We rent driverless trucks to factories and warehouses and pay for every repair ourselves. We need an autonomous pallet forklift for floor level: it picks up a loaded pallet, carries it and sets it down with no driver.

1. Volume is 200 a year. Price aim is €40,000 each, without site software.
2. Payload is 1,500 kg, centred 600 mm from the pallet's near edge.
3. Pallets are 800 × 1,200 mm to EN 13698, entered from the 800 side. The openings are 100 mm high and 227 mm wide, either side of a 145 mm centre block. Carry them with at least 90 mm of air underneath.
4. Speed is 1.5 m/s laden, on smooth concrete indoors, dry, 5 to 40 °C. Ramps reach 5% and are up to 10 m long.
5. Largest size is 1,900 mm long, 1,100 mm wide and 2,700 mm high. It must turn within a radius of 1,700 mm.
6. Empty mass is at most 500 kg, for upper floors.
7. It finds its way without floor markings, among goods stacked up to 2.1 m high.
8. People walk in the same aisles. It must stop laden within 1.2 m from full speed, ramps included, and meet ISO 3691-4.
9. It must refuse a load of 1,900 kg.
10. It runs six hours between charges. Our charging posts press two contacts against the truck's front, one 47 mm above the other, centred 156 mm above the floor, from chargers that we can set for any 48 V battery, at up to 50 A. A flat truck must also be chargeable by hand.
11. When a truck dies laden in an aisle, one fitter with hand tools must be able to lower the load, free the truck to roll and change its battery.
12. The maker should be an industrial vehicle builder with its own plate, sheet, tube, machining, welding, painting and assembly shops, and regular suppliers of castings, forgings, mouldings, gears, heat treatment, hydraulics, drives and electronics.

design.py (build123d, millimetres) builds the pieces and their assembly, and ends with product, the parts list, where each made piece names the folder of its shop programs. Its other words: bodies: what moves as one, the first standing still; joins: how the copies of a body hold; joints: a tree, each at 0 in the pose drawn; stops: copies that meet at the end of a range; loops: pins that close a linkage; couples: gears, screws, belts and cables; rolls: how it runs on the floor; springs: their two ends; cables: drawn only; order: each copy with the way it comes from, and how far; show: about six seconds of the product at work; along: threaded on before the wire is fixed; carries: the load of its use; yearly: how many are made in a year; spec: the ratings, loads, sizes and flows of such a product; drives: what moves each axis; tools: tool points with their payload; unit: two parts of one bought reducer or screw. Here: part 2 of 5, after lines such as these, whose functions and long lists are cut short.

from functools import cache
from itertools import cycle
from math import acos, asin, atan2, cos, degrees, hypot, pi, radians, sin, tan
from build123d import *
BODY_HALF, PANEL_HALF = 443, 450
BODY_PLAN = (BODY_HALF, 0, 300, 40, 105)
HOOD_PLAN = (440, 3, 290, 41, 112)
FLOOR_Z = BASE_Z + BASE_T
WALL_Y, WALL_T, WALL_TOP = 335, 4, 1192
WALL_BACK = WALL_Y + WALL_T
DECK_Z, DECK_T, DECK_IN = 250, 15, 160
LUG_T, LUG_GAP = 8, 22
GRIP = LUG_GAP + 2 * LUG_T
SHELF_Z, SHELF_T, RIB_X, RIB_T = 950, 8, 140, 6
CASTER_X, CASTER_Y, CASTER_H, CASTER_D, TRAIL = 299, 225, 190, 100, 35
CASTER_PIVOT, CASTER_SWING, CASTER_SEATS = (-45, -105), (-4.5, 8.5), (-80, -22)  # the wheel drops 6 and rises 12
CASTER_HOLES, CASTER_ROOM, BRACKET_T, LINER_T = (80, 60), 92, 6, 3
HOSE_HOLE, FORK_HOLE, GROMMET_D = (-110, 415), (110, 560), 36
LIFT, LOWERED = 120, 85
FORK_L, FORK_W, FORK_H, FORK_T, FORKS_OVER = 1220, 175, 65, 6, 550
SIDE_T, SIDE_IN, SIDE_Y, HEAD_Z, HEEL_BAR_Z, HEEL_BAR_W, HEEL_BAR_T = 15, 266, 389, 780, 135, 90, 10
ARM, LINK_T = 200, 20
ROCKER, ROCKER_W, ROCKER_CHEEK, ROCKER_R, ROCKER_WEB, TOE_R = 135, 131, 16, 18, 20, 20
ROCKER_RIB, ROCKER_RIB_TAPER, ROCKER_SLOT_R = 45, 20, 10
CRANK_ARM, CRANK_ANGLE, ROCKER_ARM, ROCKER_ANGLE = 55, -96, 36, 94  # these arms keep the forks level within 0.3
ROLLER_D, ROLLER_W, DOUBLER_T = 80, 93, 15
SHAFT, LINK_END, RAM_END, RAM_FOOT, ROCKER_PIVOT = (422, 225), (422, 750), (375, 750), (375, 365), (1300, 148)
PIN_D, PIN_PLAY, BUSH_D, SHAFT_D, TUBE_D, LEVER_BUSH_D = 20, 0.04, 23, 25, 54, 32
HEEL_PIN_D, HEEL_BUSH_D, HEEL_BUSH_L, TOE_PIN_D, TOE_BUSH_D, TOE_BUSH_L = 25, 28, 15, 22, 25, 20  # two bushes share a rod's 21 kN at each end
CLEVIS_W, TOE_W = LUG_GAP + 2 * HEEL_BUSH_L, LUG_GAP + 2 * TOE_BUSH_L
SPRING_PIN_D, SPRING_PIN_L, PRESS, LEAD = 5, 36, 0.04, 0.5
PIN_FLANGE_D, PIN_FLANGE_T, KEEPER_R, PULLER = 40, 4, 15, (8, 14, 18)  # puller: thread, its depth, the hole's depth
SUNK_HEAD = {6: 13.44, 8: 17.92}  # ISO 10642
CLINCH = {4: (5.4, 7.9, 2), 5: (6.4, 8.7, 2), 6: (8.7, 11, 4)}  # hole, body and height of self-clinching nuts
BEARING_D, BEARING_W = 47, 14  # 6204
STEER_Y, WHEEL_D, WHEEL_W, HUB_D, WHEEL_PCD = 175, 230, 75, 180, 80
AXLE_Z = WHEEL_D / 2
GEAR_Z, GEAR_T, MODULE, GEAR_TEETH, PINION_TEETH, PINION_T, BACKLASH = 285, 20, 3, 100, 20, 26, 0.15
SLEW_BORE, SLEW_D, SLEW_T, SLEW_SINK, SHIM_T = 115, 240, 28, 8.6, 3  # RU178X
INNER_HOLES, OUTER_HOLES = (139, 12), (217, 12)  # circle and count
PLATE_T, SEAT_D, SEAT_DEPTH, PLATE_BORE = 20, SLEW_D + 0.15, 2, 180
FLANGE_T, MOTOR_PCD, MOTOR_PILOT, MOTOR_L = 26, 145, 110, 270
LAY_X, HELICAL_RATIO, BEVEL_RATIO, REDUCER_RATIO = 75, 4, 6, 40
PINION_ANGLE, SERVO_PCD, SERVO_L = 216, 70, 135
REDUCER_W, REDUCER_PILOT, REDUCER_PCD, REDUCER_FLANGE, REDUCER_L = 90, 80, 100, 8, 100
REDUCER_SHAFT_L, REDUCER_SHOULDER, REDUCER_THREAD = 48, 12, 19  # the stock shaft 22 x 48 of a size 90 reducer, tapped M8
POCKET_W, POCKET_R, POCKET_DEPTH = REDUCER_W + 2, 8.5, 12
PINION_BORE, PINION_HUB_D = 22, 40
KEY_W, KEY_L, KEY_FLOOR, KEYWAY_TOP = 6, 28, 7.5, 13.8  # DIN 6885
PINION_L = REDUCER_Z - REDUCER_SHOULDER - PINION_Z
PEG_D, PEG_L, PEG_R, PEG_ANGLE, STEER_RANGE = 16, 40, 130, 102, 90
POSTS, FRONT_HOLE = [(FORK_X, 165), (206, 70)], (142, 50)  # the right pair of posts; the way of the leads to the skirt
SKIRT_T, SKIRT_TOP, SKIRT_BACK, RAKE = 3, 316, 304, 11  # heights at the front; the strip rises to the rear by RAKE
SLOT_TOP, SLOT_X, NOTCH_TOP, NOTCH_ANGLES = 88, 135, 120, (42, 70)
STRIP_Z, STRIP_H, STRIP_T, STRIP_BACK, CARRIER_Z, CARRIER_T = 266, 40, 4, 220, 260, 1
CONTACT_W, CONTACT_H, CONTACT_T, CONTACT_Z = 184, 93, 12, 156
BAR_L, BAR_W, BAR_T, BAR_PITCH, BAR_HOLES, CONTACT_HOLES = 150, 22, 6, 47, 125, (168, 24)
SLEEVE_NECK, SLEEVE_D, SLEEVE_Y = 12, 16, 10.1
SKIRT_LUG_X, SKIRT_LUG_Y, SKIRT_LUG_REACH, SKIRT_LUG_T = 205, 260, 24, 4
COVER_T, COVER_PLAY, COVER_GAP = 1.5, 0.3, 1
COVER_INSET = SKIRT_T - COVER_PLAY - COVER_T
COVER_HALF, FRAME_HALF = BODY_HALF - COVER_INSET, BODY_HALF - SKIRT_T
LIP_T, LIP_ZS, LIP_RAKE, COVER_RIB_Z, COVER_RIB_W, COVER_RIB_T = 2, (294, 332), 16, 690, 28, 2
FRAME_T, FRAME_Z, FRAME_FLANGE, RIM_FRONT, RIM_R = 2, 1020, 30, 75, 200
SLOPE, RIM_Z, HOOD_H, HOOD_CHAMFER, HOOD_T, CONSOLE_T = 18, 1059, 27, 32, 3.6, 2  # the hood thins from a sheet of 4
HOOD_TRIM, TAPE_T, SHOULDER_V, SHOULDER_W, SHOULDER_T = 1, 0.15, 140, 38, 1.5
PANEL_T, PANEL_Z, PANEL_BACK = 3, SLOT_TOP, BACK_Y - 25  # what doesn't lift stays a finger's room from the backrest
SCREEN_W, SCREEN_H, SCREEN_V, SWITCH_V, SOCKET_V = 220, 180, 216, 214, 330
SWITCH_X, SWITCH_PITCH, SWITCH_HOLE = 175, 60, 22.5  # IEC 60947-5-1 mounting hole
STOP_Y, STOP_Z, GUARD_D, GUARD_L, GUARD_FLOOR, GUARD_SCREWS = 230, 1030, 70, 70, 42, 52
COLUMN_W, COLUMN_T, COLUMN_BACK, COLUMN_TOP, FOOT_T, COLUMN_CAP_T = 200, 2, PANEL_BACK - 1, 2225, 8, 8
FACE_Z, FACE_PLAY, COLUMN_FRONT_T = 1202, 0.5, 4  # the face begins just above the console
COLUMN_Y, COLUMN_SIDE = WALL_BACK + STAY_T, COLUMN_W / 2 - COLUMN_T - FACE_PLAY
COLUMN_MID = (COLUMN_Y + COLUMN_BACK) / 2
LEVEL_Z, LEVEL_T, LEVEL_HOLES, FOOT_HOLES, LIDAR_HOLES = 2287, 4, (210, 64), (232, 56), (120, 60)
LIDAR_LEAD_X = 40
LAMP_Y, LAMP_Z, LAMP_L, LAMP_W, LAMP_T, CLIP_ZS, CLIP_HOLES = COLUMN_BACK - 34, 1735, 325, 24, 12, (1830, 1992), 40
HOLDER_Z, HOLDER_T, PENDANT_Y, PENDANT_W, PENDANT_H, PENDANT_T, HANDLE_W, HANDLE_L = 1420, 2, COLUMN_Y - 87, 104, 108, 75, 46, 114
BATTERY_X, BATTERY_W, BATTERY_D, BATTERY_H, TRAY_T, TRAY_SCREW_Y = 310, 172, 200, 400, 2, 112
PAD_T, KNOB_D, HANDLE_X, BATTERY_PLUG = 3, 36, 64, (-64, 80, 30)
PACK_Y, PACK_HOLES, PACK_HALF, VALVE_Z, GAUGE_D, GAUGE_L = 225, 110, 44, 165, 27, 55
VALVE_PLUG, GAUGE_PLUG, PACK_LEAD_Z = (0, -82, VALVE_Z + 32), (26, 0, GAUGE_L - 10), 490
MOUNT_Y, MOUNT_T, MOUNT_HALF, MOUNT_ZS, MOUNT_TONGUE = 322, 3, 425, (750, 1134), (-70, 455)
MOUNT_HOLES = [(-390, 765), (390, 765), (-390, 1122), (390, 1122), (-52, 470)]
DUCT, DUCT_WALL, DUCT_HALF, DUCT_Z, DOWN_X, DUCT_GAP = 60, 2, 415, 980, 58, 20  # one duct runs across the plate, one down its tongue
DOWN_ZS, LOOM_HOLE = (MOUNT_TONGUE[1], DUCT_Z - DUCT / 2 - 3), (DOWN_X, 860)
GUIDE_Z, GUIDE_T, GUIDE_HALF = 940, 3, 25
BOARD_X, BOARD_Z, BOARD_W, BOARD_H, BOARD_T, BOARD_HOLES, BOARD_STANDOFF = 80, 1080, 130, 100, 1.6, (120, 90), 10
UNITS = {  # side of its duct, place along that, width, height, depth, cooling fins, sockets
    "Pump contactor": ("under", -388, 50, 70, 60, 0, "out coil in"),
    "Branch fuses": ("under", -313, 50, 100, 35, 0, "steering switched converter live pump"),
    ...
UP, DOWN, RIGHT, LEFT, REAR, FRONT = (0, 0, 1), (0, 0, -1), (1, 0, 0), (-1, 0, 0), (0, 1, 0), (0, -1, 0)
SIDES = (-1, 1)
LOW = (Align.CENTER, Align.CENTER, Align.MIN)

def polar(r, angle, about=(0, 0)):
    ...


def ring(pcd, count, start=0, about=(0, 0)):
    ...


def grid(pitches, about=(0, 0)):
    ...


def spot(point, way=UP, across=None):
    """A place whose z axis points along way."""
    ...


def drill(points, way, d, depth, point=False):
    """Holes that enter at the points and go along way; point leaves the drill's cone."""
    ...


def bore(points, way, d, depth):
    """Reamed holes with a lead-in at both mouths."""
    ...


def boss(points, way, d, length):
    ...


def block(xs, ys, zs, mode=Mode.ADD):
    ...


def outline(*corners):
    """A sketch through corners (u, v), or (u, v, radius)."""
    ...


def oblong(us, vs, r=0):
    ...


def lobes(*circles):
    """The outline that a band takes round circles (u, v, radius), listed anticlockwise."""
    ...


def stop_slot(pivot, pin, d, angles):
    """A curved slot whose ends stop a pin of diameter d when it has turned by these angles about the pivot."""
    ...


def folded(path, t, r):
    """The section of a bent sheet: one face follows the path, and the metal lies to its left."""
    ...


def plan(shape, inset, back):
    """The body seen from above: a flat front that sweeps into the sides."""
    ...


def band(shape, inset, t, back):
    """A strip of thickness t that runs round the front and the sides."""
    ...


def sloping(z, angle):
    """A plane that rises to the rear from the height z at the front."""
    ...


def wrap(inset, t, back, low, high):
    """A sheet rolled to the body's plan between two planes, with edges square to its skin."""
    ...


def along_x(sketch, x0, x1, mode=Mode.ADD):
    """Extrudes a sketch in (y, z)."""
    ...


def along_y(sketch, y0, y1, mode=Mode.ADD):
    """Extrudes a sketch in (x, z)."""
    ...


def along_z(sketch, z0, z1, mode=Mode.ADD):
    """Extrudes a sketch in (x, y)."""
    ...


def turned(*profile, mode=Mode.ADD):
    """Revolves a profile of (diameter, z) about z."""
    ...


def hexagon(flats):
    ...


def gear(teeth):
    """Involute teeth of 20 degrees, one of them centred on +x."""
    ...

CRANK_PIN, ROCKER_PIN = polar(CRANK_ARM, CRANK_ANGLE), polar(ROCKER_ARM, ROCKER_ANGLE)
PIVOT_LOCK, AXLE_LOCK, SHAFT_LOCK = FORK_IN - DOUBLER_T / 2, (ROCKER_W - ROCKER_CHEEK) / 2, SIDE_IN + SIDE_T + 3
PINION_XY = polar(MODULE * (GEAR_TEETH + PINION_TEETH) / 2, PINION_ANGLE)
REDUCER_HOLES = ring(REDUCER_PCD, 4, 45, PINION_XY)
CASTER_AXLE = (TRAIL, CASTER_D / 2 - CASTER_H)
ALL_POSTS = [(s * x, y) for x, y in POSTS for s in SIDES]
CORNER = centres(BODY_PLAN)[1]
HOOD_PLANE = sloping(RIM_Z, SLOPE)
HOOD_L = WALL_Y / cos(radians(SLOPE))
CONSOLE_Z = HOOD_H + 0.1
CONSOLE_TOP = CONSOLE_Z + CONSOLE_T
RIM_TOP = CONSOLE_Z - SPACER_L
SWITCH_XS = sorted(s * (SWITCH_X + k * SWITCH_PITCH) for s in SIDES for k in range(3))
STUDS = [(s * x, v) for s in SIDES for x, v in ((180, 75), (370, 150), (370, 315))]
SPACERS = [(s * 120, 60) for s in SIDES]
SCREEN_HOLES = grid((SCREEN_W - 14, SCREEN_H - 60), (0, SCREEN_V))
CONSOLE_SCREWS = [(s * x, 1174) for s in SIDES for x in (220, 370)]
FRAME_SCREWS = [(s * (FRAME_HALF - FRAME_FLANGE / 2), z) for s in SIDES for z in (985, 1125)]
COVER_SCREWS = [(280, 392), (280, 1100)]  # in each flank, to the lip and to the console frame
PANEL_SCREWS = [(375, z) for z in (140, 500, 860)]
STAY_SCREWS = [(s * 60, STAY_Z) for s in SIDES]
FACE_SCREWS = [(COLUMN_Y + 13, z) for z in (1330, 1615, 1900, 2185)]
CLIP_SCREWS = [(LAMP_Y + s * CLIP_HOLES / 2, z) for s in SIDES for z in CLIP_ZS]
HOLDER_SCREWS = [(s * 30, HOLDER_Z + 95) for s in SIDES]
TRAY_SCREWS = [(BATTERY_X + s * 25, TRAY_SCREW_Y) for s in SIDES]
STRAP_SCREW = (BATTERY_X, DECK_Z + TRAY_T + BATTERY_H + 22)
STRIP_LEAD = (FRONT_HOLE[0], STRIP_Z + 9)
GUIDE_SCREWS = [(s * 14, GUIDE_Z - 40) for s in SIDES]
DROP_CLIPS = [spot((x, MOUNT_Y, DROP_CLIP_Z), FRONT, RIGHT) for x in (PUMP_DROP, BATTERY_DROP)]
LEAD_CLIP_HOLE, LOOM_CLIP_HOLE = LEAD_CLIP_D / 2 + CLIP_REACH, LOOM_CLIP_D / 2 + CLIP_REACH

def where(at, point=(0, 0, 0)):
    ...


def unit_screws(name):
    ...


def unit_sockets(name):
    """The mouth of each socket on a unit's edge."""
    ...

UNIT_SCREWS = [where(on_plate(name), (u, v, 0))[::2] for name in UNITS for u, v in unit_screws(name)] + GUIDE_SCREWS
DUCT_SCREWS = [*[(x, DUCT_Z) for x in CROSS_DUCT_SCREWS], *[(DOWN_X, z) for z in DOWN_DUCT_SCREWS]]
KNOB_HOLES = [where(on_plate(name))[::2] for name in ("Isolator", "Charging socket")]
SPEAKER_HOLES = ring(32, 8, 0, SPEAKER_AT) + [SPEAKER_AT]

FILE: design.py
def rocker_casting():
    # G20Mn5, quenched and tempered; the heat treatment is left out
    half, inner, web = ROCKER_W / 2, ROCKER_W / 2 - ROCKER_CHEEK, ROCKER_WEB / 2
    with BuildPart() as part:
        section = [(inner, -web, 4), (inner, -web - 5), (half, -web - 5), (half, web + 5), (inner, web + 5), (inner, web, 4)]
        along_y(outline(*section, *[(-p[0], *p[1:]) for p in section[::-1]]), 0, ROCKER - 52)
        boss([(-half, 0, 0)], RIGHT, 2 * ROCKER_R, ROCKER_W)
        along_x(lobes((ROCKER_PIN[0] - 4, 0, TOE_R - 4), (40, 0, web - 1), (*ROCKER_PIN, TOE_R)), -TOE_W / 2, TOE_W / 2)
        for s in SIDES:
            along_x(lobes((0, 0, ROCKER_R), (ROCKER, 0, ROCKER_R)), *sorted((s * inner, s * half)))
            boss([(s * inner, ROCKER, 0)], (-s, 0, 0), 27, inner - ROLLER_W / 2 - 0.3)  # bears on the inner ring only
        along_x(outline((-8, -ROCKER_R), (ROCKER_RIB, -ROCKER_R), (ROCKER_RIB + ROCKER_RIB_TAPER, -7), (-13, -7)), -half, half)  # rib that bridges the slot and takes gate and risers
        along_z(oblong((-LUG_GAP / 2, LUG_GAP / 2), (-40, 16), ROCKER_SLOT_R), -ROCKER_R, web, Mode.SUBTRACT)  # the rod's eye swings here
        block((-LUG_GAP / 2, LUG_GAP / 2), (-40, 60), (web, ROCKER_ARM + TOE_R), Mode.SUBTRACT)
    return part.part


@cache
def make_rocker():
    with BuildPart() as part:
        add(rocker_casting())
        bore([(-ROCKER_W / 2, 0, 0)], RIGHT, BUSH_D, ROCKER_W)
        bore([(-ROCKER_W / 2, ROCKER, 0)], RIGHT, PIN_D, ROCKER_W)
        bore([(-TOE_W / 2, *ROCKER_PIN)], RIGHT, TOE_BUSH_D, TOE_W)
        drill([(AXLE_LOCK, ROCKER, -ROCKER_R)], UP, SPRING_PIN_D, 2 * ROCKER_R)
    return part.part


def plain_pin(d, length, locks):
    """A pin along z, centred, with cross holes for spring pins."""
    with BuildPart() as part:
        Cylinder(d / 2, length)
        chamfer(part.edges().filter_by(GeomType.CIRCLE), 1)
        drill([(-d / 2, 0, z) for z in locks], RIGHT, SPRING_PIN_D, d)
    return part.part


@cache
def make_link_pin():
    """Slides in by hand; a screw through its flange keeps it in and from turning, and a puller draws it by the M8 thread."""
    d, (thread, thread_depth, hole_depth) = PIN_D - PIN_PLAY, PULLER
    with BuildPart() as part:
        turned((0, PIN_FLANGE_T), (PIN_FLANGE_D - 1, PIN_FLANGE_T), (PIN_FLANGE_D, PIN_FLANGE_T - 0.5), (PIN_FLANGE_D, 0), (d, 0), (d, -GRIP), (d - 4, -GRIP - 2), (0, -GRIP - 2))
        drill([(KEEPER_R, 0, 0)], UP, 5.5, PIN_FLANGE_T)
        drill([(0, 0, PIN_FLANGE_T)], DOWN, thread, thread_depth)
        drill([(0, 0, PIN_FLANGE_T)], DOWN, 6.7, hole_depth, point=True)
    return part.part


@cache
def make_heel_pin():
    return plain_pin(HEEL_PIN_D - PIN_PLAY, CLEVIS_W + 2, [0])


@cache
def make_toe_pin():
    return plain_pin(TOE_PIN_D - PIN_PLAY, TOE_W + 2, [0])


@cache
def make_pivot_pin():
    return plain_pin(PIN_D - PIN_PLAY, FORK_W - 1, [PIVOT_LOCK])


@cache
def make_roller_axle():
    return plain_pin(PIN_D - 0.01, ROCKER_W + 4, [AXLE_LOCK])  # g6 in the 6204 bearings


@cache
def make_lever_shaft():
    return plain_pin(SHAFT_D - PIN_PLAY, 2 * SHAFT_LOCK + 16, [-SHAFT_LOCK, SHAFT_LOCK])


@cache
def make_bearing_spacer():
    """Its collar keeps it on the roller's axis until the axle is in."""
    half = ROLLER_W / 2 - BEARING_W
    end = [(20.5, half - 1), (22.5, half), (27, half), (27, 10), (40, 10)]
    with BuildPart() as part:
        turned(*end, *[(d, -z) for d, z in end[::-1]])
    return part.part


# ---------------------------------------------------------------- drive unit, about the steering axis

def reducer_pocket(width):
    return oblong(*[(middle - width / 2, middle + width / 2) for middle in PINION_XY], POCKET_R)


@cache
def make_drive_plate():
    """The slewing ring's seat and the reducer's pilot are milled in one set-up, which fixes the gears' backlash."""
    (rear_x, rear_y), (front_x, front_y) = [(x, y - STEER_Y) for x, y in POSTS]
    (corner_x, corner_y), floor = REDUCER_HOLES[2], PLATE_T - POCKET_DEPTH
    with BuildPart() as part:
        along_z(lobes((rear_x, rear_y, 25), (-rear_x, rear_y, 25), (-front_x, front_y, 22), (corner_x, corner_y, 16), (-corner_x, corner_y, 16), (front_x, front_y, 20)), 0, PLATE_T)
        boss([(0, 0, 0)], UP, 2 * (PEG_R + PEG_D + 2), PLATE_T)
        turned((0, 0), (SEAT_D + 2 * LEAD, 0), (SEAT_D, LEAD), (SEAT_D, SEAT_DEPTH), (0, SEAT_DEPTH), mode=Mode.SUBTRACT)
        along_z(reducer_pocket(POCKET_W), floor, PLATE_T, Mode.SUBTRACT)  # brings the reducer's shaft down to the gear
        with Locations((*PINION_XY, floor - LEAD)):
            Cone(REDUCER_PILOT / 2, REDUCER_PILOT / 2 + LEAD, LEAD, align=LOW, mode=Mode.SUBTRACT)
        for d, places in ((PLATE_BORE, [(0, 0)]), (REDUCER_PILOT, [PINION_XY]), (13.5, [(x, y - STEER_Y) for x, y in ALL_POSTS]), (8, ring(*OUTER_HOLES)), (6, REDUCER_HOLES),
                          (PEG_D, [polar(PEG_R, 90 + s * PEG_ANGLE) for s in SIDES]), (12, [(0, PEG_R)]), (GROMMET_D, [(FRONT_HOLE[0], FRONT_HOLE[1] - STEER_Y)])):
            drill([(x, y, 0) for x, y in places], UP, d, PLATE_T)
    return part.part


def ring_gear_holes(middle=SLEW_BORE):
    drill([(0, 0, 0)], UP, middle, GEAR_T)
    drill([(x, y, 0) for x, y in ring(216, 8, 22.5)], UP, 38, GEAR_T)
    drill([(x, y, 0) for x, y in ring(*INNER_HOLES)], UP, 9, GEAR_T)
    drill([(0, PEG_R, 0)], UP, PEG_D, GEAR_T)


@cache
def make_ring_gear():
    with BuildPart() as part:
        along_z(gear(GEAR_TEETH), 0, GEAR_T)
        ring_gear_holes()
    return part.part


@cache
def make_gear_shim():
    """Keeps the gear off the slewing bearing's fixed ring."""
    with BuildPart() as part:
        boss([(0, 0, 0)], UP, 161, SHIM_T)
        drill([(0, 0, 0)], UP, SLEW_BORE + 0.4, SHIM_T)
        drill([(x, y, 0) for x, y in ring(*INNER_HOLES)], UP, 9, SHIM_T)
    return part.part


def pinion_profile(rim):
    return [(PINION_BORE, 0), (rim, 0), (rim, PINION_T), (PINION_HUB_D, PINION_T), (PINION_HUB_D, PINION_L), (PINION_BORE + 2 * LEAD, PINION_L), (PINION_BORE, PINION_L - LEAD)]


@cache
def make_pinion():
    with BuildPart() as part:
        along_z(gear(PINION_TEETH), 0, PINION_T)
        drill([(0, 0, 0)], UP, PINION_BORE, PINION_T)
        turned(*pinion_profile(PINION_HUB_D + 2))
        block((0, KEYWAY_TOP), (-KEY_W / 2, KEY_W / 2), (0, PINION_L), Mode.SUBTRACT)
    return part.part


@cache
def make_motor_flange():
    """Centres the motor's 110 pilot in the slewing ring."""
    with BuildPart() as part:
        turned((MOTOR_PILOT, -3), (SLEW_BORE - 1.04, -3), (SLEW_BORE - 0.04, -2.5), (SLEW_BORE - 0.04, 0), (168, 0), (168, FLANGE_T - 1), (166, FLANGE_T), (MOTOR_PILOT + 1, FLANGE_T), (MOTOR_PILOT, FLANGE_T - 0.5))
        with Locations([(x, y, FLANGE_T) for x, y in ring(*INNER_HOLES)]):
            CounterSinkHole(4.5, SUNK_HEAD[8] / 2, counter_sink_angle=90)
        drill([(x, y, 0) for x, y in ring(MOTOR_PCD, 4, 45)], UP, 8, FLANGE_T)
    return part.part


# ---------------------------------------------------------------- skirt, covers and console

@cache
def make_skirt():
    with BuildPart() as part:
        add(wrap(0, SKIRT_T, SKIRT_BACK, sloping(FLOOR_Z + 1, 0), sloping(SKIRT_TOP, RAKE)))
        for s in SIDES:  # the scanners look out through a slot with a notch over it
            block((s * SLOT_X, s * (BODY_HALF + 1)), (-1, SKIRT_BACK + 1), (FLOOR_Z, SLOT_TOP), Mode.SUBTRACT)
            wedge = [CORNER, *[polar(150, a - 90, CORNER) for a in NOTCH_ANGLES]]
            along_z(outline(*[(s * x, y) for x, y in wedge]), SLOT_TOP, NOTCH_TOP, Mode.SUBTRACT)
        drill([(x, 0, z) for x, z in grid((BAR_HOLES, BAR_PITCH), (0, CONTACT_Z))], REAR, SLEEVE_D + 10, SKIRT_T)  # round the live sleeves
        drill([(x, 0, z) for x, z in grid(CONTACT_HOLES, (0, CONTACT_Z))], REAR, CLINCH[4][0], SKIRT_T)
        drill([(STRIP_LEAD[0], 0, STRIP_LEAD[1])], REAR, 10, SKIRT_T)
    return part.part


@cache
def make_skirt_lug():
    """Welded inside the skirt and screwed to a deck."""
    with BuildPart() as part:
        along_z(outline((-14, 0), (14, 0), (14, SKIRT_LUG_REACH + 11, 6), (-14, SKIRT_LUG_REACH + 11, 6)), 0, SKIRT_LUG_T)
        drill([(0, SKIRT_LUG_REACH, 0)], UP, 7.5, SKIRT_LUG_T)
    return part.part


@cache
def make_strip_carrier():
    with BuildPart() as part:
        add(wrap(-CARRIER_T, CARRIER_T, SKIRT_BACK, sloping(CARRIER_Z, RAKE), sloping(SKIRT_TOP, RAKE)))
        drill([(STRIP_LEAD[0], 0, STRIP_LEAD[1])], FRONT, 10, CARRIER_T)
    return part.part


@cache
def make_contact_block():
    with BuildPart() as part:
        along_z(oblong((-CONTACT_W / 2, CONTACT_W / 2), (-CONTACT_H / 2, CONTACT_H / 2), 4), 0, CONTACT_T)
        for v in (-BAR_PITCH / 2, BAR_PITCH / 2):
            along_z(oblong((-BAR_L / 2 - 0.2, BAR_L / 2 + 0.2), (v - BAR_W / 2 - 0.2, v + BAR_W / 2 + 0.2), 4.2), CONTACT_T - BAR_T + 1, CONTACT_T, Mode.SUBTRACT)
        drill([(u, v, 0) for u, v in grid((BAR_HOLES, BAR_PITCH))], UP, SLEEVE_NECK, CONTACT_T)
        drill([(u, v, 0) for u, v in grid(CONTACT_HOLES)], UP, 4.5, CONTACT_T)
        drill([(u, v, CONTACT_T) for u, v in grid(CONTACT_HOLES)], DOWN, 8, 4.5)
    return part.part


@cache
def make_contact_bar():
    with BuildPart() as part:
        along_z(oblong((-BAR_L / 2, BAR_L / 2), (-BAR_W / 2, BAR_W / 2), 4), 0, BAR_T)
        with Locations([(s * BAR_HOLES / 2, 0, BAR_T) for s in SIDES]):
            CounterSinkHole(3.3, SUNK_HEAD[6] / 2, counter_sink_angle=90)
    return part.part


@cache
def make_contact_sleeve():
    """Carries the current from bar to lug; its neck is longer than the block is thick, so that the screw clamps only metal."""
    bar, neck = BAR_T - 1 - CONTACT_T, SLEEVE_NECK - 0.1
    with BuildPart() as part:
        turned((6.6, bar), (neck, bar), (neck, 0.1), (SLEEVE_D, 0.1), (SLEEVE_D, SLEEVE_Y), (6.6, SLEEVE_Y))
    return part.part


@cache
def make_cover_lip():
    """Stands up inside the skirt, and backs the front cover's lower edge."""
    with BuildPart() as part:
        add(wrap(SKIRT_T, LIP_T, SKIRT_BACK, sloping(LIP_ZS[0], RAKE), sloping(LIP_ZS[1], LIP_RAKE)))
        drill([(-BODY_HALF, *COVER_SCREWS[0])], RIGHT, CLINCH[5][0], 2 * BODY_HALF)
    return part.part


@cache
def make_front_cover():
    """One rolled sheet."""
    slot = GUARD_D / 2 + 1.5
    with BuildPart() as part:
        add(wrap(COVER_INSET, COVER_T, WALL_Y - COVER_GAP, sloping(SKIRT_TOP + COVER_GAP, RAKE), HOOD_PLANE))
        drill([(-BODY_HALF, y, z) for y, z in COVER_SCREWS], RIGHT, 8, 2 * BODY_HALF)  # wide, for the welded frame's scatter
        along_x(lobes((STOP_Y, STOP_Z, slot), (WALL_Y, STOP_Z, slot)), FRAME_HALF, BODY_HALF, Mode.SUBTRACT)  # passes the stop button's guard
    return part.part


@cache
def make_cover_rib():
    """Stitched inside the front cover, half way up."""
    with BuildPart() as part:
        along_z(band(BODY_PLAN, COVER_INSET + COVER_T, COVER_RIB_W, SKIRT_BACK), 0, COVER_RIB_T)
    return part.part


@cache
def make_console_frame():
    """A hoop on the bulkhead: it backs the front cover's upper edge, and carries console and stop button."""
    bend, top = WALL_Y - 5, RIM_Z + RIM_TOP / cos(radians(SLOPE))
    zs = FRAME_Z - bend * tan(radians(RAKE)), top + bend * tan(radians(SLOPE))
    with BuildPart() as part:
        add(wrap(SKIRT_T, FRAME_T, bend, sloping(FRAME_Z, -RAKE), sloping(top, SLOPE)))
        along_z(folded([(FRAME_HALF, bend), (FRAME_HALF, WALL_Y), (FRAME_HALF - FRAME_FLANGE, WALL_Y)], FRAME_T, 2), *zs)
        along_z(folded([(FRAME_FLANGE - FRAME_HALF, WALL_Y), (-FRAME_HALF, WALL_Y), (-FRAME_HALF, bend)], FRAME_T, 2), *zs)
        drill([(x, WALL_Y, z) for x, z in FRAME_SCREWS], FRONT, CLINCH[5][0], FRAME_T)
        drill([(-BODY_HALF, *COVER_SCREWS[1])], RIGHT, CLINCH[5][0], 2 * BODY_HALF)
        drill([(FRAME_HALF, STOP_Y, STOP_Z)], LEFT, 30, FRAME_T)
        drill([(FRAME_HALF, STOP_Y, STOP_Z + s * GUARD_SCREWS / 2) for s in SIDES], LEFT, 4, FRAME_T)
    return part.part


@cache
def make_console_rim():
    """A flange inside the console frame's upper edge; the hood lies on it."""
    inner = FRAME_HALF - FRAME_FLANGE
    with BuildPart() as part:
        along_z(plan(HOOD_PLAN, FRAME_T, HOOD_L - 8), -FRAME_T, 0)
        along_z(oblong((-inner, inner), (RIM_FRONT, HOOD_L + RIM_R), RIM_R), -FRAME_T, 0, Mode.SUBTRACT)
        drill([(x, v, 0) for x, v in SPACERS], DOWN, 5, FRAME_T)
    return part.part


def side_panel():
    front = SKIRT_BACK + 1
    with BuildPart() as part:
        along_z(folded([(PANEL_HALF, front), (PANEL_HALF, PANEL_BACK), (SIDE_IN + SIDE_T + 28, PANEL_BACK)], PANEL_T, 3), PANEL_Z, SHELF_Z)  # a finger's room beside the load frame
        along_x(outline((front, SHELF_Z - 45), (front + 34, SHELF_Z), (front, SHELF_Z)), PANEL_HALF - PANEL_T, PANEL_HALF, Mode.SUBTRACT)
        drill([(PANEL_HALF, y, z) for y, z in PANEL_SCREWS], LEFT, 7.5, PANEL_T)
    return part.part


@cache
def make_right_side_panel():
    with BuildPart() as part:
        add(side_panel())
    return part.part


@cache
def make_left_side_panel():
    with BuildPart() as part:
        add(side_panel())
        mirror(about=Plane.YZ, mode=Mode.REPLACE)
    return part.part


def hood_form(wall, back, below=0):
    """The hood's outside, or with wall its inside, which the forming tool gives."""
    run = HOOD_CHAMFER / HOOD_H
    inset = wall * hypot(1, run)
    with BuildPart() as part:
        loft([Plane.XY.offset(z) * plan(HOOD_PLAN, inset + run * z, back) for z in (-below, HOOD_H - wall)], ruled=True)
        rim = part.faces().sort_by(Axis.Z)[-1].edges().filter_by(lambda e: e.center().Y < back - 1)
        fillet(rim, 8 - wall)
    return part.part


@cache
def make_console_hood():
    """The chamfered top of the body, drawn on its sloping rim."""
    with BuildPart() as part:
        add(hood_form(0, HOOD_L - 0.5))
        add(hood_form(HOOD_T, HOOD_L + 5, 1), mode=Mode.SUBTRACT)
        along_z(plan(HOOD_PLAN, HOOD_TRIM, HOOD_L), 0, HOOD_H, Mode.INTERSECT)
        along_z(oblong((-335, 335), (SWITCH_V - 30, SWITCH_V + 30), 12), HOOD_H - HOOD_T, HOOD_H, Mode.SUBTRACT)
        along_z(oblong((-SCREEN_W / 2 - 6, SCREEN_W / 2 + 6), (SCREEN_V - SCREEN_H / 2, SCREEN_V + SCREEN_H / 2), 12), HOOD_H - HOOD_T, HOOD_H, Mode.SUBTRACT)
        drill([(0, SOCKET_V, HOOD_H)], DOWN, 32, HOOD_T)
        drill([(x, v, HOOD_H) for x, v in STUDS], DOWN, 6, HOOD_T)  # room for the plastic to grow
        drill([(x, v, HOOD_H) for x, v in SPACERS], DOWN, 12, HOOD_T)
    return part.part


@cache
def make_console_plate():
    """Carries the screen and the controls; it is screwed to the bulkhead behind, and through two spacers to the rim in front."""
    inset, flange_y = HOOD_CHAMFER + 4, WALL_BACK + CONSOLE_T
    half, edge = HOOD_PLAN[0] - inset, HOOD_L - 20
    local = lambda y, z: tuple(HOOD_PLANE.to_local_coords(Vector(0, y, z)))[1:]
    ridge = RIM_Z + CONSOLE_TOP / cos(radians(SLOPE)) + flange_y * tan(radians(SLOPE))
    with BuildPart() as part:
        along_z(plan(HOOD_PLAN, inset, edge), CONSOLE_Z, CONSOLE_TOP)
        along_x(folded([local(flange_y, CONSOLE_SCREWS[0][1] - 12), local(flange_y, ridge), (edge, CONSOLE_TOP)], CONSOLE_T, 2), -half, half)
        along_z(oblong((14 - SCREEN_W / 2, SCREEN_W / 2 - 14), (SCREEN_V - SCREEN_H / 2 + 10, SCREEN_V + SCREEN_H / 2 - 10), 3), CONSOLE_Z, CONSOLE_TOP, Mode.SUBTRACT)
        for d, places in ((SWITCH_HOLE, [(x, SWITCH_V) for x in SWITCH_XS] + [(0, SOCKET_V)]), (4.5, SCREEN_HOLES), (4, STUDS + SPACERS)):
            drill([(x, v, CONSOLE_Z) for x, v in places], UP, d, CONSOLE_T)
        drill([(x, *local(flange_y, z)) for x, z in CONSOLE_SCREWS], (0, -cos(radians(SLOPE)), sin(radians(SLOPE))), 5, CONSOLE_T)
    return part.part


@cache
def make_shoulder():
    """The pale strip on each side of the console."""
    with BuildPart() as part:
        along_z(oblong((-SHOULDER_W / 2, SHOULDER_W / 2), (SHOULDER_V, HOOD_L + 3), 4), 0, SHOULDER_T)
    return part.part


@cache
def make_stop_guard():
    """A collar whose two horns shield the stop button."""
    with BuildPart() as part:
        turned((GUARD_D - 8, 0), (GUARD_D, 0), (GUARD_D, GUARD_L, 1.5), (GUARD_D - 10, GUARD_L, 1.5), (GUARD_D - 10, GUARD_FLOOR), (SWITCH_HOLE, GUARD_FLOOR), (SWITCH_HOLE, GUARD_FLOOR - 4), (GUARD_D - 8, GUARD_FLOOR - 4))
        along_x(oblong((-23, 23), (GUARD_FLOOR + 2, GUARD_L + 40), 20), -GUARD_D, GUARD_D, Mode.SUBTRACT)
        screws = [(0, s * GUARD_SCREWS / 2, 0) for s in SIDES]
        boss(screws, UP, 12, GUARD_FLOOR - 4)
        drill(screws, UP, 2.8, 15)
    return part.part


# ---------------------------------------------------------------- column

@cache
def make_column():
    """A channel, open to the front."""
    front = COLUMN_Y + COLUMN_FRONT_T
    with BuildPart() as part:
        along_z(folded([(COLUMN_SIDE, front), (COLUMN_SIDE, COLUMN_BACK), (-COLUMN_SIDE, COLUMN_BACK), (-COLUMN_SIDE, front)], COLUMN_T, 2), SHELF_Z + FOOT_T, COLUMN_TOP)
        drill([(-COLUMN_SIDE, y, z) for y, z in FACE_SCREWS + CLIP_SCREWS], RIGHT, CLINCH[4][0], COLUMN_W)
        drill([(-COLUMN_SIDE, LAMP_Y, LAMP_Z + 20)], RIGHT, 10, COLUMN_W)  # lamp leads
    return part.part


@cache
def make_column_front():
    """Closes the channel behind the console, and is screwed to the stay."""
    with BuildPart() as part:
        along_y(oblong((-COLUMN_SIDE, COLUMN_SIDE), (SHELF_Z + FOOT_T, FACE_Z - 1)), COLUMN_Y, COLUMN_Y + COLUMN_FRONT_T)
        drill([(x, COLUMN_Y, z) for x, z in STAY_SCREWS], REAR, CLINCH[6][0], COLUMN_FRONT_T)
    return part.part


@cache
def make_column_face():
    """Comes off forward with the column standing, and opens the way of the leads."""
    half, back = COLUMN_W / 2, COLUMN_Y + 22
    with BuildPart() as part:
        along_z(folded([(-half, back), (-half, COLUMN_Y), (half, COLUMN_Y), (half, back)], COLUMN_T, 2), FACE_Z, COLUMN_TOP - 3)
        drill([(-half, y, z) for y, z in FACE_SCREWS], RIGHT, 5, COLUMN_W)
        drill([(x, COLUMN_Y, z) for x, z in HOLDER_SCREWS], REAR, CLINCH[4][0], COLUMN_T)
    return part.part


@cache
def make_column_foot():
    """Welded under the column."""
    with BuildPart() as part:
        along_z(oblong((-130, 130), (COLUMN_Y + 1 - COLUMN_MID, PANEL_BACK - COLUMN_MID), 6), 0, FOOT_T)
        along_z(oblong((-80, 80), (-25, 25), 15), 0, FOOT_T, Mode.SUBTRACT)
        drill([(x, y, 0) for x, y in grid(FOOT_HOLES)], UP, 9, FOOT_T)
    return part.part


@cache
def make_column_cap():
    with BuildPart() as part:
        along_z(oblong((-116, 116), (-47, 47), 6), 0, COLUMN_CAP_T)
        drill([(x, y, 0) for x, y in grid(LEVEL_HOLES)], UP, 8, COLUMN_CAP_T)
        drill([(0, 0, 0)], UP, 30, COLUMN_CAP_T)
    return part.part


@cache
def make_levelling_plate():
    with BuildPart() as part:
        along_z(oblong((-114, 114), (-47, 47), 6), 0, LEVEL_T)
        for d, places in ((9, grid(LEVEL_HOLES)), (5.5, grid(LIDAR_HOLES)), (24, [(s * LIDAR_LEAD_X, 0) for s in SIDES])):
            drill([(x, y, 0) for x, y in places], UP, d, LEVEL_T)
    return part.part


@cache
def make_lamp_clip():
    with BuildPart() as part:
        half, foot = LAMP_W / 2 + 3, CLIP_HOLES / 2 + 6
        along_y(outline((-foot, 0), (foot, 0), (foot, 4), (half, 4), (half, LAMP_T + 3, 6), (-half, LAMP_T + 3, 6), (-half, 4), (-foot, 4)), -5.5, 5.5)
        along_y(lamp_section(), -5.5, 5.5, Mode.SUBTRACT)
        drill([(s * CLIP_HOLES / 2, 0, 0) for s in SIDES], UP, 4.5, 4)
    return part.part


def lamp_section():
    return outline((-LAMP_W / 2, 0), (LAMP_W / 2, 0), (LAMP_W / 2, LAMP_T, 4), (-LAMP_W / 2, LAMP_T, 4))


@cache
def make_pendant_holder():
    """A forked shelf with two lips, under a short ledge."""
    front, half = PENDANT_Y - HOLDER_T - 1, PENDANT_W / 2 + 2
    with BuildPart() as part:
        along_x(folded([(front, HOLDER_Z + 14), (front, HOLDER_Z), (COLUMN_Y, HOLDER_Z), (COLUMN_Y, HOLDER_Z + 130), (COLUMN_Y - 18, HOLDER_Z + 130)], HOLDER_T, 2), -half, half)
        along_z(oblong((-HANDLE_W / 2 - 1, HANDLE_W / 2 + 1), (front - 20, PENDANT_Y + 62), 5), HOLDER_Z, HOLDER_Z + 14, Mode.SUBTRACT)
        drill([(x, COLUMN_Y, z) for x, z in HOLDER_SCREWS], FRONT, 4.5, HOLDER_T)
    return part.part

# ---------------------------------------------------------------- battery mount and electrics

@cache
def make_battery_tray():
    half = BATTERY_W / 2 + TRAY_T + 2
    with BuildPart() as part:
        along_y(folded([(-half, 30), (-half, 0), (half, 0), (half, 30)], TRAY_T, 2), TRAY_SCREW_Y - 14, WALL_Y - 6)
        drill([(x - BATTERY_X, y, 0) for x, y in TRAY_SCREWS], UP, 9, TRAY_T)
    return part.part


@cache
def make_battery_strap():
    front, top = WALL_Y - BATTERY_D - PAD_T, TRAY_T + BATTERY_H + PAD_T
    with BuildPart() as part:
        along_x(folded([(TRAY_SCREW_Y - 14, TRAY_T), (front, TRAY_T), (front, top), (WALL_Y, top), (WALL_Y, top + 36)], TRAY_T, 2), -40, 40)
        drill([(x - BATTERY_X, y, TRAY_T) for x, y in TRAY_SCREWS], UP, 9, TRAY_T)
        drill([(0, WALL_Y, STRAP_SCREW[1] - DECK_Z)], FRONT, 7.5, TRAY_T)
    return part.part


@cache
def make_electrical_plate():
    (low, high), (left, foot), right = MOUNT_ZS, MOUNT_TONGUE, DOWN_X + DUCT / 2
    with BuildPart() as part:
        corners = [(-MOUNT_HALF, low), (left, low), (left, foot), (right, foot), (right, low), (MOUNT_HALF, low), (MOUNT_HALF, high), (-MOUNT_HALF, high)]
        along_y(outline(*[(*corner, 6) for corner in corners]), 0, MOUNT_T)
        for d, places in ((4, UNIT_SCREWS + DUCT_SCREWS), (5, [where(at, (LEAD_CLIP_HOLE, 0, 0))[::2] for at in DROP_CLIPS]), (4.2, grid(BOARD_HOLES, (BOARD_X, BOARD_Z))),
                          (7.5, MOUNT_HOLES), (GROMMET_D + 4, [LOOM_HOLE]), (KNOB_D + 2, KNOB_HOLES), (7, SPEAKER_HOLES)):
            drill([(x, 0, z) for x, z in places], REAR, d, MOUNT_T)
    return part.part


@cache
def make_cable_guide():
    """Holds the traction motor's cables on the steering axis, and lets them twist."""
    front = STEER_Y - GROMMET_D / 2 - 8
    with BuildPart() as part:
        along_x(folded([(MOUNT_Y, GUIDE_Z - 52), (MOUNT_Y, GUIDE_Z), (front, GUIDE_Z)], GUIDE_T, 3), -GUIDE_HALF, GUIDE_HALF)
        along_z(oblong((-GUIDE_HALF, GUIDE_HALF), (front, MOUNT_Y + 40), 15), 0, GUIDE_Z, Mode.INTERSECT)
        drill([(0, STEER_Y, GUIDE_Z)], DOWN, GROMMET_D, GUIDE_T)
        drill([(x, MOUNT_Y, z) for x, z in GUIDE_SCREWS], FRONT, 4.5, GUIDE_T)
    return part.part


@cache
def make_vehicle_board():
    with BuildPart() as part:
        along_z(oblong((-BOARD_W / 2, BOARD_W / 2), (-BOARD_H / 2, BOARD_H / 2)), 0, BOARD_T)
        drill([(u, v, 0) for u, v in grid(BOARD_HOLES)], UP, 3.2, BOARD_T)
    return part.part


# ---------------------------------------------------------------- bought: drive unit

def gearcase_room():
    """What the gears turn in."""
    # the gears of both bought gearboxes are drawn without their teeth
    with BuildPart() as part:
        along_z(lobes((0, 0, 22), (LAY_X, 0, 61)), 245, 265)
        boss([(0, 0, 265)], UP, 40.1, 50.2)
        boss([(0, 0, 315)], UP, 34.1, 20)
        boss([(LAY_X, 0, AXLE_Z)], UP, 24.1, 131)
        boss([(55, 0, AXLE_Z)], RIGHT, 148, 48)
        boss([(20, 0, AXLE_Z)], RIGHT, 45.1, 93)
    return part.part


@cache
def make_gearcase():
    with BuildPart() as part:
        along_z(lobes((0, 0, 85), (LAY_X, 0, 67)), 238, GEAR_Z)
        along_z(oblong((45, 120), (-45, 45), 14), AXLE_Z, 238)
        boss([(45, 0, AXLE_Z)], RIGHT, 164, 75)
        boss([(25.2, 0, AXLE_Z)], RIGHT, 80, 20)
        turned((0, GEAR_Z), (SLEW_BORE - 0.04, GEAR_Z), (SLEW_BORE - 0.04, GEAR_Z + 44), (SLEW_BORE - 2.04, GEAR_Z + 45), (0, GEAR_Z + 45))
        add(gearcase_room(), mode=Mode.SUBTRACT)
        drill([(x, y, GEAR_Z) for x, y in ring(*INNER_HOLES)], DOWN, 8, 17)
    return part.part


@cache
def make_input_shaft():
    with BuildPart() as part:
        turned((0, 245.2), (2 * LAY_X / (1 + HELICAL_RATIO), 245.2), (2 * LAY_X / (1 + HELICAL_RATIO), 266), (40, 266), (40, 315), (34, 315), (34, 345), (22, 345), (22, 300), (0, 300))
        block((0, 13.8), (-3, 3), (300, 345), Mode.SUBTRACT)
    return part.part


@cache
def make_layshaft():
    wheel = 2 * LAY_X * HELICAL_RATIO / (1 + HELICAL_RATIO) - 1
    with BuildPart() as part:
        turned((0, 173), (24, 173), (24, 245.2), (wheel, 245.2), (wheel, 264.8), (0, 264.8))
    return part.part


@cache
def make_wheel_shaft():
    """With its crown wheel and the wheel's flange; z runs along the axle."""
    with BuildPart() as part:
        turned((0, -4), (49.96, -4), (49.96, 10), (110, 10), (110, 25), (45, 25), (45, LAY_X + 12.5), (24 * BEVEL_RATIO, LAY_X + 12.5), (24 * BEVEL_RATIO, 102.8), (45, 102.8), (45, 112), (0, 112))
        drill([(x, y, 10) for x, y in ring(WHEEL_PCD, 5)], UP, 10, 15)
    return part.part


@cache
def make_wheel_hub():
    half = WHEEL_W / 2
    with BuildPart() as part:
        turned((50, -5), (160, -5), (160, -half), (HUB_D, -half), (HUB_D, half), (160, half), (160, 10), (51, 10), (50, 9.5))
        drill([(x, y, -5) for x, y in ring(WHEEL_PCD, 5)], UP, 11, 15)
    return part.part


@cache
def make_tyre():
    half = WHEEL_W / 2
    with BuildPart() as part:
        turned((HUB_D, -half), (WHEEL_D, -half, 6), (WHEEL_D, half, 6), (HUB_D, half))
    return part.part


@cache
def make_slewing_inner_ring():
    with BuildPart() as part:
        turned((SLEW_BORE, 0), (172, 0), (172, 8), (184, 14), (172, 20), (172, SLEW_T), (SLEW_BORE, SLEW_T))
        with Locations([(x, y, SLEW_T) for x, y in ring(*INNER_HOLES)]):
            CounterBoreHole(4.5, 7, SLEW_SINK)
    return part.part


@cache
def make_slewing_outer_ring():
    with BuildPart() as part:
        turned((172.1, 0), (SLEW_D, 0), (SLEW_D, SLEW_T), (172.1, SLEW_T), (172.1, 20), (184.1, 14), (172.1, 8))
        with Locations([spot((x, y, 0), DOWN) for x, y in ring(*OUTER_HOLES)]):
            CounterBoreHole(4.5, 7, SLEW_SINK)
    return part.part


TRACTION_SOCKETS, STEERING_SOCKETS = ring(48, 4, 180), ring(28, 3, 180)  # power, feedback, safety encoder, brake


@cache
def make_traction_motor():
    """Flange, finned stator, brake and encoders."""
    with BuildPart() as part:
        along_z(oblong((-65, 65), (-65, 65), 16), 0, 12)
        fins = [(d, z + dz) for z in range(40, 170, 16) for d, dz in ((128, 0), (120, 0), (120, 8), (128, 8))]
        turned((0, -4), (MOTOR_PILOT - 0.03, -4), (MOTOR_PILOT - 0.03, 0), (128, 0), *fins, (128, 185), (118, 185), (118, MOTOR_L - 25, 3), (80, MOTOR_L - 25), (80, MOTOR_L, 4), (0, MOTOR_L))
        turned((0, -4), (22.1, -4), (22.1, 30), (77, 30), (77, 170), (22.1, 170), (22.1, MOTOR_L - 18), (0, MOTOR_L - 18), mode=Mode.SUBTRACT)
        boss([(x, y, MOTOR_L) for x, y in TRACTION_SOCKETS], UP, 22, 16)
        boss([(0, -58, 205)], FRONT, 20, 12)  # the brake's hand release and its lever, which is drawn fixed
        along_y(oblong((-7, 7), (205, 300), 6), -70, -64)
        drill([(x, y, 0) for x, y in ring(MOTOR_PCD, 4, 45)], UP, 9, 12)
    return part.part


@cache
def make_traction_rotor():
    with BuildPart() as part:
        turned((0, -58), (22, -58), (22, 30.2), (76, 30.2), (76, 169.8), (22, 169.8), (22, MOTOR_L - 20), (0, MOTOR_L - 20))
        block((0, 13.5), (-3, 3), (-54, -20))  # feather key
    return part.part


@cache
def make_reducer_case():
    half, pilot = REDUCER_W / 2, REDUCER_PILOT - 0.03
    with BuildPart() as part:
        along_z(oblong((-half, half), (-half, half), 8), 0, REDUCER_FLANGE)
        drill([(0, 0, 0)], UP, 35.1, REDUCER_FLANGE)
        turned((35.1, -10), (pilot - 2, -10), (pilot, -9), (pilot, REDUCER_L), (50, REDUCER_L), (50, 82), (30, 82), (30, 76.1), (50, 76.1), (50, 22), (35.1, 22))
        drill([(x, y, 0) for x, y in ring(REDUCER_PCD, 4, 45)], UP, 6.5, REDUCER_FLANGE)
        drill([(x, y, REDUCER_L) for x, y in ring(SERVO_PCD, 4, 45)], DOWN, 4, 10)
    return part.part


@cache
def make_reducer_output():
    d, shoulder, end = PINION_BORE - 0.02, -REDUCER_SHOULDER, -REDUCER_SHAFT_L
    with BuildPart() as part:
        turned((0, end), (d - 1, end), (d, end + 0.5), (d, shoulder), (35, shoulder), (35, 22.1), (49, 22.1), (49, 55), (0, 55))
        add(make_pinion_key(), mode=Mode.SUBTRACT)
        drill([(0, 0, end)], UP, 8, REDUCER_THREAD)
    return part.part


@cache
def make_reducer_input():
    with BuildPart() as part:
        turned((0, 55.5), (20, 55.5), (20, 66), (49.9, 66), (49.9, 76), (28, 76), (28, 94), (14, 94), (14, 69), (0, 69))
        block((0, 9.3), (-2.5, 2.5), (69, 94), Mode.SUBTRACT)
    return part.part


@cache
def make_steering_motor():
    with BuildPart() as part:
        along_z(oblong((-30, 30), (-30, 30), 5), 0, 6)
        turned((0, -3), (49.97, -3), (49.97, 0), (59, 0), (59, 105), (54, 105), (54, SERVO_L, 3), (0, SERVO_L))
        turned((0, -3), (14.1, -3), (14.1, 20), (33, 20), (33, 95), (14.1, 95), (14.1, 120), (0, 120), mode=Mode.SUBTRACT)
        boss([(x, y, SERVO_L) for x, y in STEERING_SOCKETS], UP, 15, 12)
        drill([(x, y, 0) for x, y in ring(SERVO_PCD, 4, 45)], UP, 4.5, 6)
    return part.part


@cache
def make_steering_rotor():
    with BuildPart() as part:
        turned((0, -30), (14, -30), (14, 20.2), (32, 20.2), (32, 94.8), (14, 94.8), (14, 118), (0, 118))
        block((0, 9), (-2.5, 2.5), (-28, -8))  # feather key
    return part.part


@cache
def make_pinion_key():
    with BuildPart() as part:
        block((KEY_FLOOR, KEY_FLOOR + KEY_W), (-KEY_W / 2, KEY_W / 2), (3 - REDUCER_SHAFT_L, 3 + KEY_L - REDUCER_SHAFT_L))
    return part.part


# ---------------------------------------------------------------- bought: running gear and hydraulics

@cache
def make_caster_plate():
    with BuildPart() as part:
        along_z(oblong((-50, 50), (-40, 40), 8), -5, 0)
        turned((0, -5), (56, -5), (56, -14), (16, -14), (16, -22.1), (24, -22.1), (24, -25), (0, -25))
        drill([(x, y, 0) for x, y in grid(CASTER_HOLES)], DOWN, 9, 5)
    return part.part


@cache
def make_caster_fork():
    """The axle's ends run in its slots, which stop the arm both ways."""
    roof = CASTER_SEATS[1]
    with BuildPart() as part:
        along_z(oblong((-33, 33), (-34, 60)), roof, -14.1)
        for s in SIDES:
            along_x(lobes((*CASTER_PIVOT, 13), (TRAIL, CASTER_AXLE[1] - 4, 18), (TRAIL + 4, CASTER_AXLE[1] + 12, 17), (14, roof + 2, 5), (-28, roof + 2, 5)), *sorted((s * 28, s * 33)))
        along_x(stop_slot(CASTER_PIVOT, CASTER_AXLE, 15, CASTER_SWING), -33, 33, Mode.SUBTRACT)
        boss([(-28, *CASTER_PIVOT)], RIGHT, 12, 56)
        boss([(0, TRAIL, roof)], DOWN, 31, 5)
        drill([(0, 0, 0)], DOWN, 16.1, -roof)
    return part.part


@cache
def make_caster_arm():
    seat = CASTER_SEATS[0]
    with BuildPart() as part:
        for s in SIDES:
            along_x(lobes((*CASTER_PIVOT, 12), (*CASTER_AXLE, 14), (TRAIL + 18, seat - 9, 8), (TRAIL - 18, seat - 9, 8)), *sorted((s * 22, s * 27.7)))
        block((-27, 27), (TRAIL - 23, TRAIL + 23), (seat - 6, seat))
        boss([(0, TRAIL, seat)], UP, 31, 5)
        boss([(-33, *CASTER_AXLE)], RIGHT, 15, 66)
        drill([(-28, *CASTER_PIVOT)], RIGHT, 12.1, 56)
    return part.part


@cache
def make_caster_wheel():
    with BuildPart() as part:
        turned((15.1, -21.8), (30, -21.8), (30, -20), (CASTER_D, -20, 5), (CASTER_D, 20, 5), (30, 20), (30, 21.8), (15.1, 21.8))
    return part.part


@cache
def make_load_roller():
    half, seat, bore = ROLLER_W / 2, ROLLER_W / 2 - BEARING_W, BEARING_D - 0.012
    with BuildPart() as part:
        turned((41, -seat), (bore, -seat), (bore, -half), (ROLLER_D, -half, 4), (ROLLER_D, half, 4), (bore, half), (bore, seat), (41, seat))
    return part.part


@cache
def make_ring(inside, outside, width):
    """A sleeve, washer, standoff, hollow pin, bearing ring or the tube that a coil fills."""
    with BuildPart() as part:
        turned((inside, 0), (outside, 0), (outside, width), (inside, width))
    return part.part


@cache
def make_bush(inside, outside, width):
    end = [(inside, 0.3), (inside + 0.6, 0), (outside - 0.8, 0), (outside, 0.8)]
    with BuildPart() as part:
        turned(*end, *[(d, width - z) for d, z in end[::-1]])
    return part.part


RAM_L = RAM_END[1] - RAM_FOOT[1]


@cache
def make_cylinder_barrel():
    with BuildPart() as part:
        along_x(outline((-22, -22, 20), (22, -22, 20), (22, 32), (-22, 32)), -LINK_T / 2, LINK_T / 2)
        turned((0, 32), (62, 32), (62, 227, 2), (32.1, 227), (32.1, 77 + LIFT), (50, 77 + LIFT), (50, 47), (0, 47))
        boss([(-26, 0, HOSE_HOLE[1] - RAM_FOOT[1])], LEFT, 20, 20)  # G1/4 port with its burst valve
        bore([(-LINK_T / 2, 0, 0)], RIGHT, PIN_D, LINK_T)
    return part.part


@cache
def make_cylinder_ram():
    with BuildPart() as part:
        turned((0, 47 + LIFT), (49.9, 47 + LIFT), (49.9, 77 + LIFT), (32, 77 + LIFT), (32, RAM_L - 30), (0, RAM_L - 30))
        along_x(outline((-15, RAM_L - 30), (15, RAM_L - 30), (22, RAM_L + 20, 17), (-22, RAM_L + 20, 17)), -LINK_T / 2, LINK_T / 2)
        bore([(-LINK_T / 2, 0, RAM_L)], RIGHT, PIN_D, LINK_T)
    return part.part


@cache
def make_power_pack():
    """Foot, tank, valve block and motor."""
    with BuildPart() as part:
        along_z(oblong((-68, 68), (-68, 68), 12), 0, 6)
        turned((0, 6), (130, 6), (130, 140, 10), (0, 140))
        along_z(oblong((-PACK_HALF, PACK_HALF), (-58, 58), 6), 140, 190)
        turned((0, 190), (114, 190), (114, 360, 8), (0, 360))
        boss([(0, -58, VALVE_Z)], FRONT, 36, 45)  # lowering valve, with its plug and its knob for lowering by hand
        boss([VALVE_PLUG], DOWN, 16, 20)
        boss([(0, -103, VALVE_Z)], FRONT, 22, 16)
        drill([(-PACK_HALF, 0, VALVE_Z)], RIGHT, 14, 14)  # gauge port M14 x 1.5, on the cylinder's side of the check valve
        boss([(PACK_HALF, 35, HOSE_HOLE[1] - DECK_Z)], RIGHT, 20, 22)  # G1/4 port
        boss([(s * 25, -20, 360) for s in SIDES], UP, 14, 14)
        drill([(x, y, 0) for x, y in grid((PACK_HOLES, PACK_HOLES))], UP, 9, 6)
    return part.part


@cache
def make_pressure_switch():
    """Weighs the load by the oil's pressure."""
    with BuildPart() as part:
        turned((0, -12), (12, -12), (14, -11), (14, 10), (GAUGE_D - 1, 10), (GAUGE_D - 1, GAUGE_L, 3), (0, GAUGE_L))
        along_z(hexagon(GAUGE_D), 0, 10)
        boss([GAUGE_PLUG], LEFT, 12, 20)
    return part.part


# ---------------------------------------------------------------- bought: electrics

@cache
def make_battery():
    """In a steel case, with two handles and one shrouded plug for both poles and CAN."""
    x, y, high = BATTERY_PLUG
    with BuildPart() as part:
        Box(BATTERY_W, BATTERY_D, BATTERY_H, align=LOW)
        fillet(part.edges().filter_by(Axis.X), 3)
        along_z(oblong((x - 20, x + 20), (y - 13, y + 13), 4), BATTERY_H, BATTERY_H + high)
        for s in SIDES:
            bow = folded([(60, BATTERY_H), (60, BATTERY_H + 44), (-60, BATTERY_H + 44), (-60, BATTERY_H)], 10, 8)
            along_x(bow, s * HANDLE_X - 7, s * HANDLE_X + 7)
    return part.part


@cache
def make_unit(name):
    """A box on the electrical plate, with its ears, fins and sockets."""
    _, _, w, h, depth, fins, _ = UNITS[name]
    behind = MOUNT_Y - WALL_BACK - 2
    with BuildPart() as part:
        along_z(oblong((-w / 2 - 12, w / 2 + 12), (-h / 2, h / 2), 3), 0, 3)
        along_z(oblong((-w / 2, w / 2), (-h / 2, h / 2), 3), 3, depth)
        for k in range(fins):
            x = (k - (fins - 1) / 2) * w / (fins + 1)
            block((x - 3, x + 3), (-h / 2, h / 2 - 20), (depth - 10, depth), Mode.SUBTRACT)
        for u, v, z in unit_sockets(name).values():
            block((u - 6, u + 6), (h / 2 - 1, v), (z - 6, z + 6))
        if name == "Radio":  # aerial sockets
            boss([(s * 16, -h / 2, 24) for s in SIDES], FRONT, 8, 10)
        if name == "Isolator":  # its knob stands out behind the bulkhead
            boss([(0, 0, 0)], DOWN, KNOB_D, -behind)
            along_z(oblong((-5, 5), (-17, 17), 4), behind - 15, behind)
        if name == "Charging socket":  # and so does this socket's cap
            boss([(0, 0, 0)], DOWN, KNOB_D, 8 - behind)
        drill([(u, v, 0) for u, v in unit_screws(name)], UP, 4.5, 3)
    return part.part


def duct(ends, near, far, screws):
    """Slotted wiring duct along x; near and far list the stretches of each wall where leads pass."""
    # the narrow slots of the other stretches are left out
    half = DUCT / 2
    wall = [(half, 0), (half, DUCT - 2), (half + 0.5, DUCT - 2), (half, DUCT), (half - DUCT_WALL, DUCT), (half - DUCT_WALL, DUCT_WALL)]
    with BuildPart() as part:
        along_x(outline(*wall, *[(-y, z) for y, z in wall[::-1]]), *ends)
        for s, windows in zip(SIDES, (near, far)):
            for window in windows:
                block(window, (s * (half - DUCT_WALL), s * (half + 1)), (DUCT_WALL, DUCT), Mode.SUBTRACT)
        drill([(x, 0, 0) for x in screws], UP, 5.5, DUCT_WALL)
    return part.part
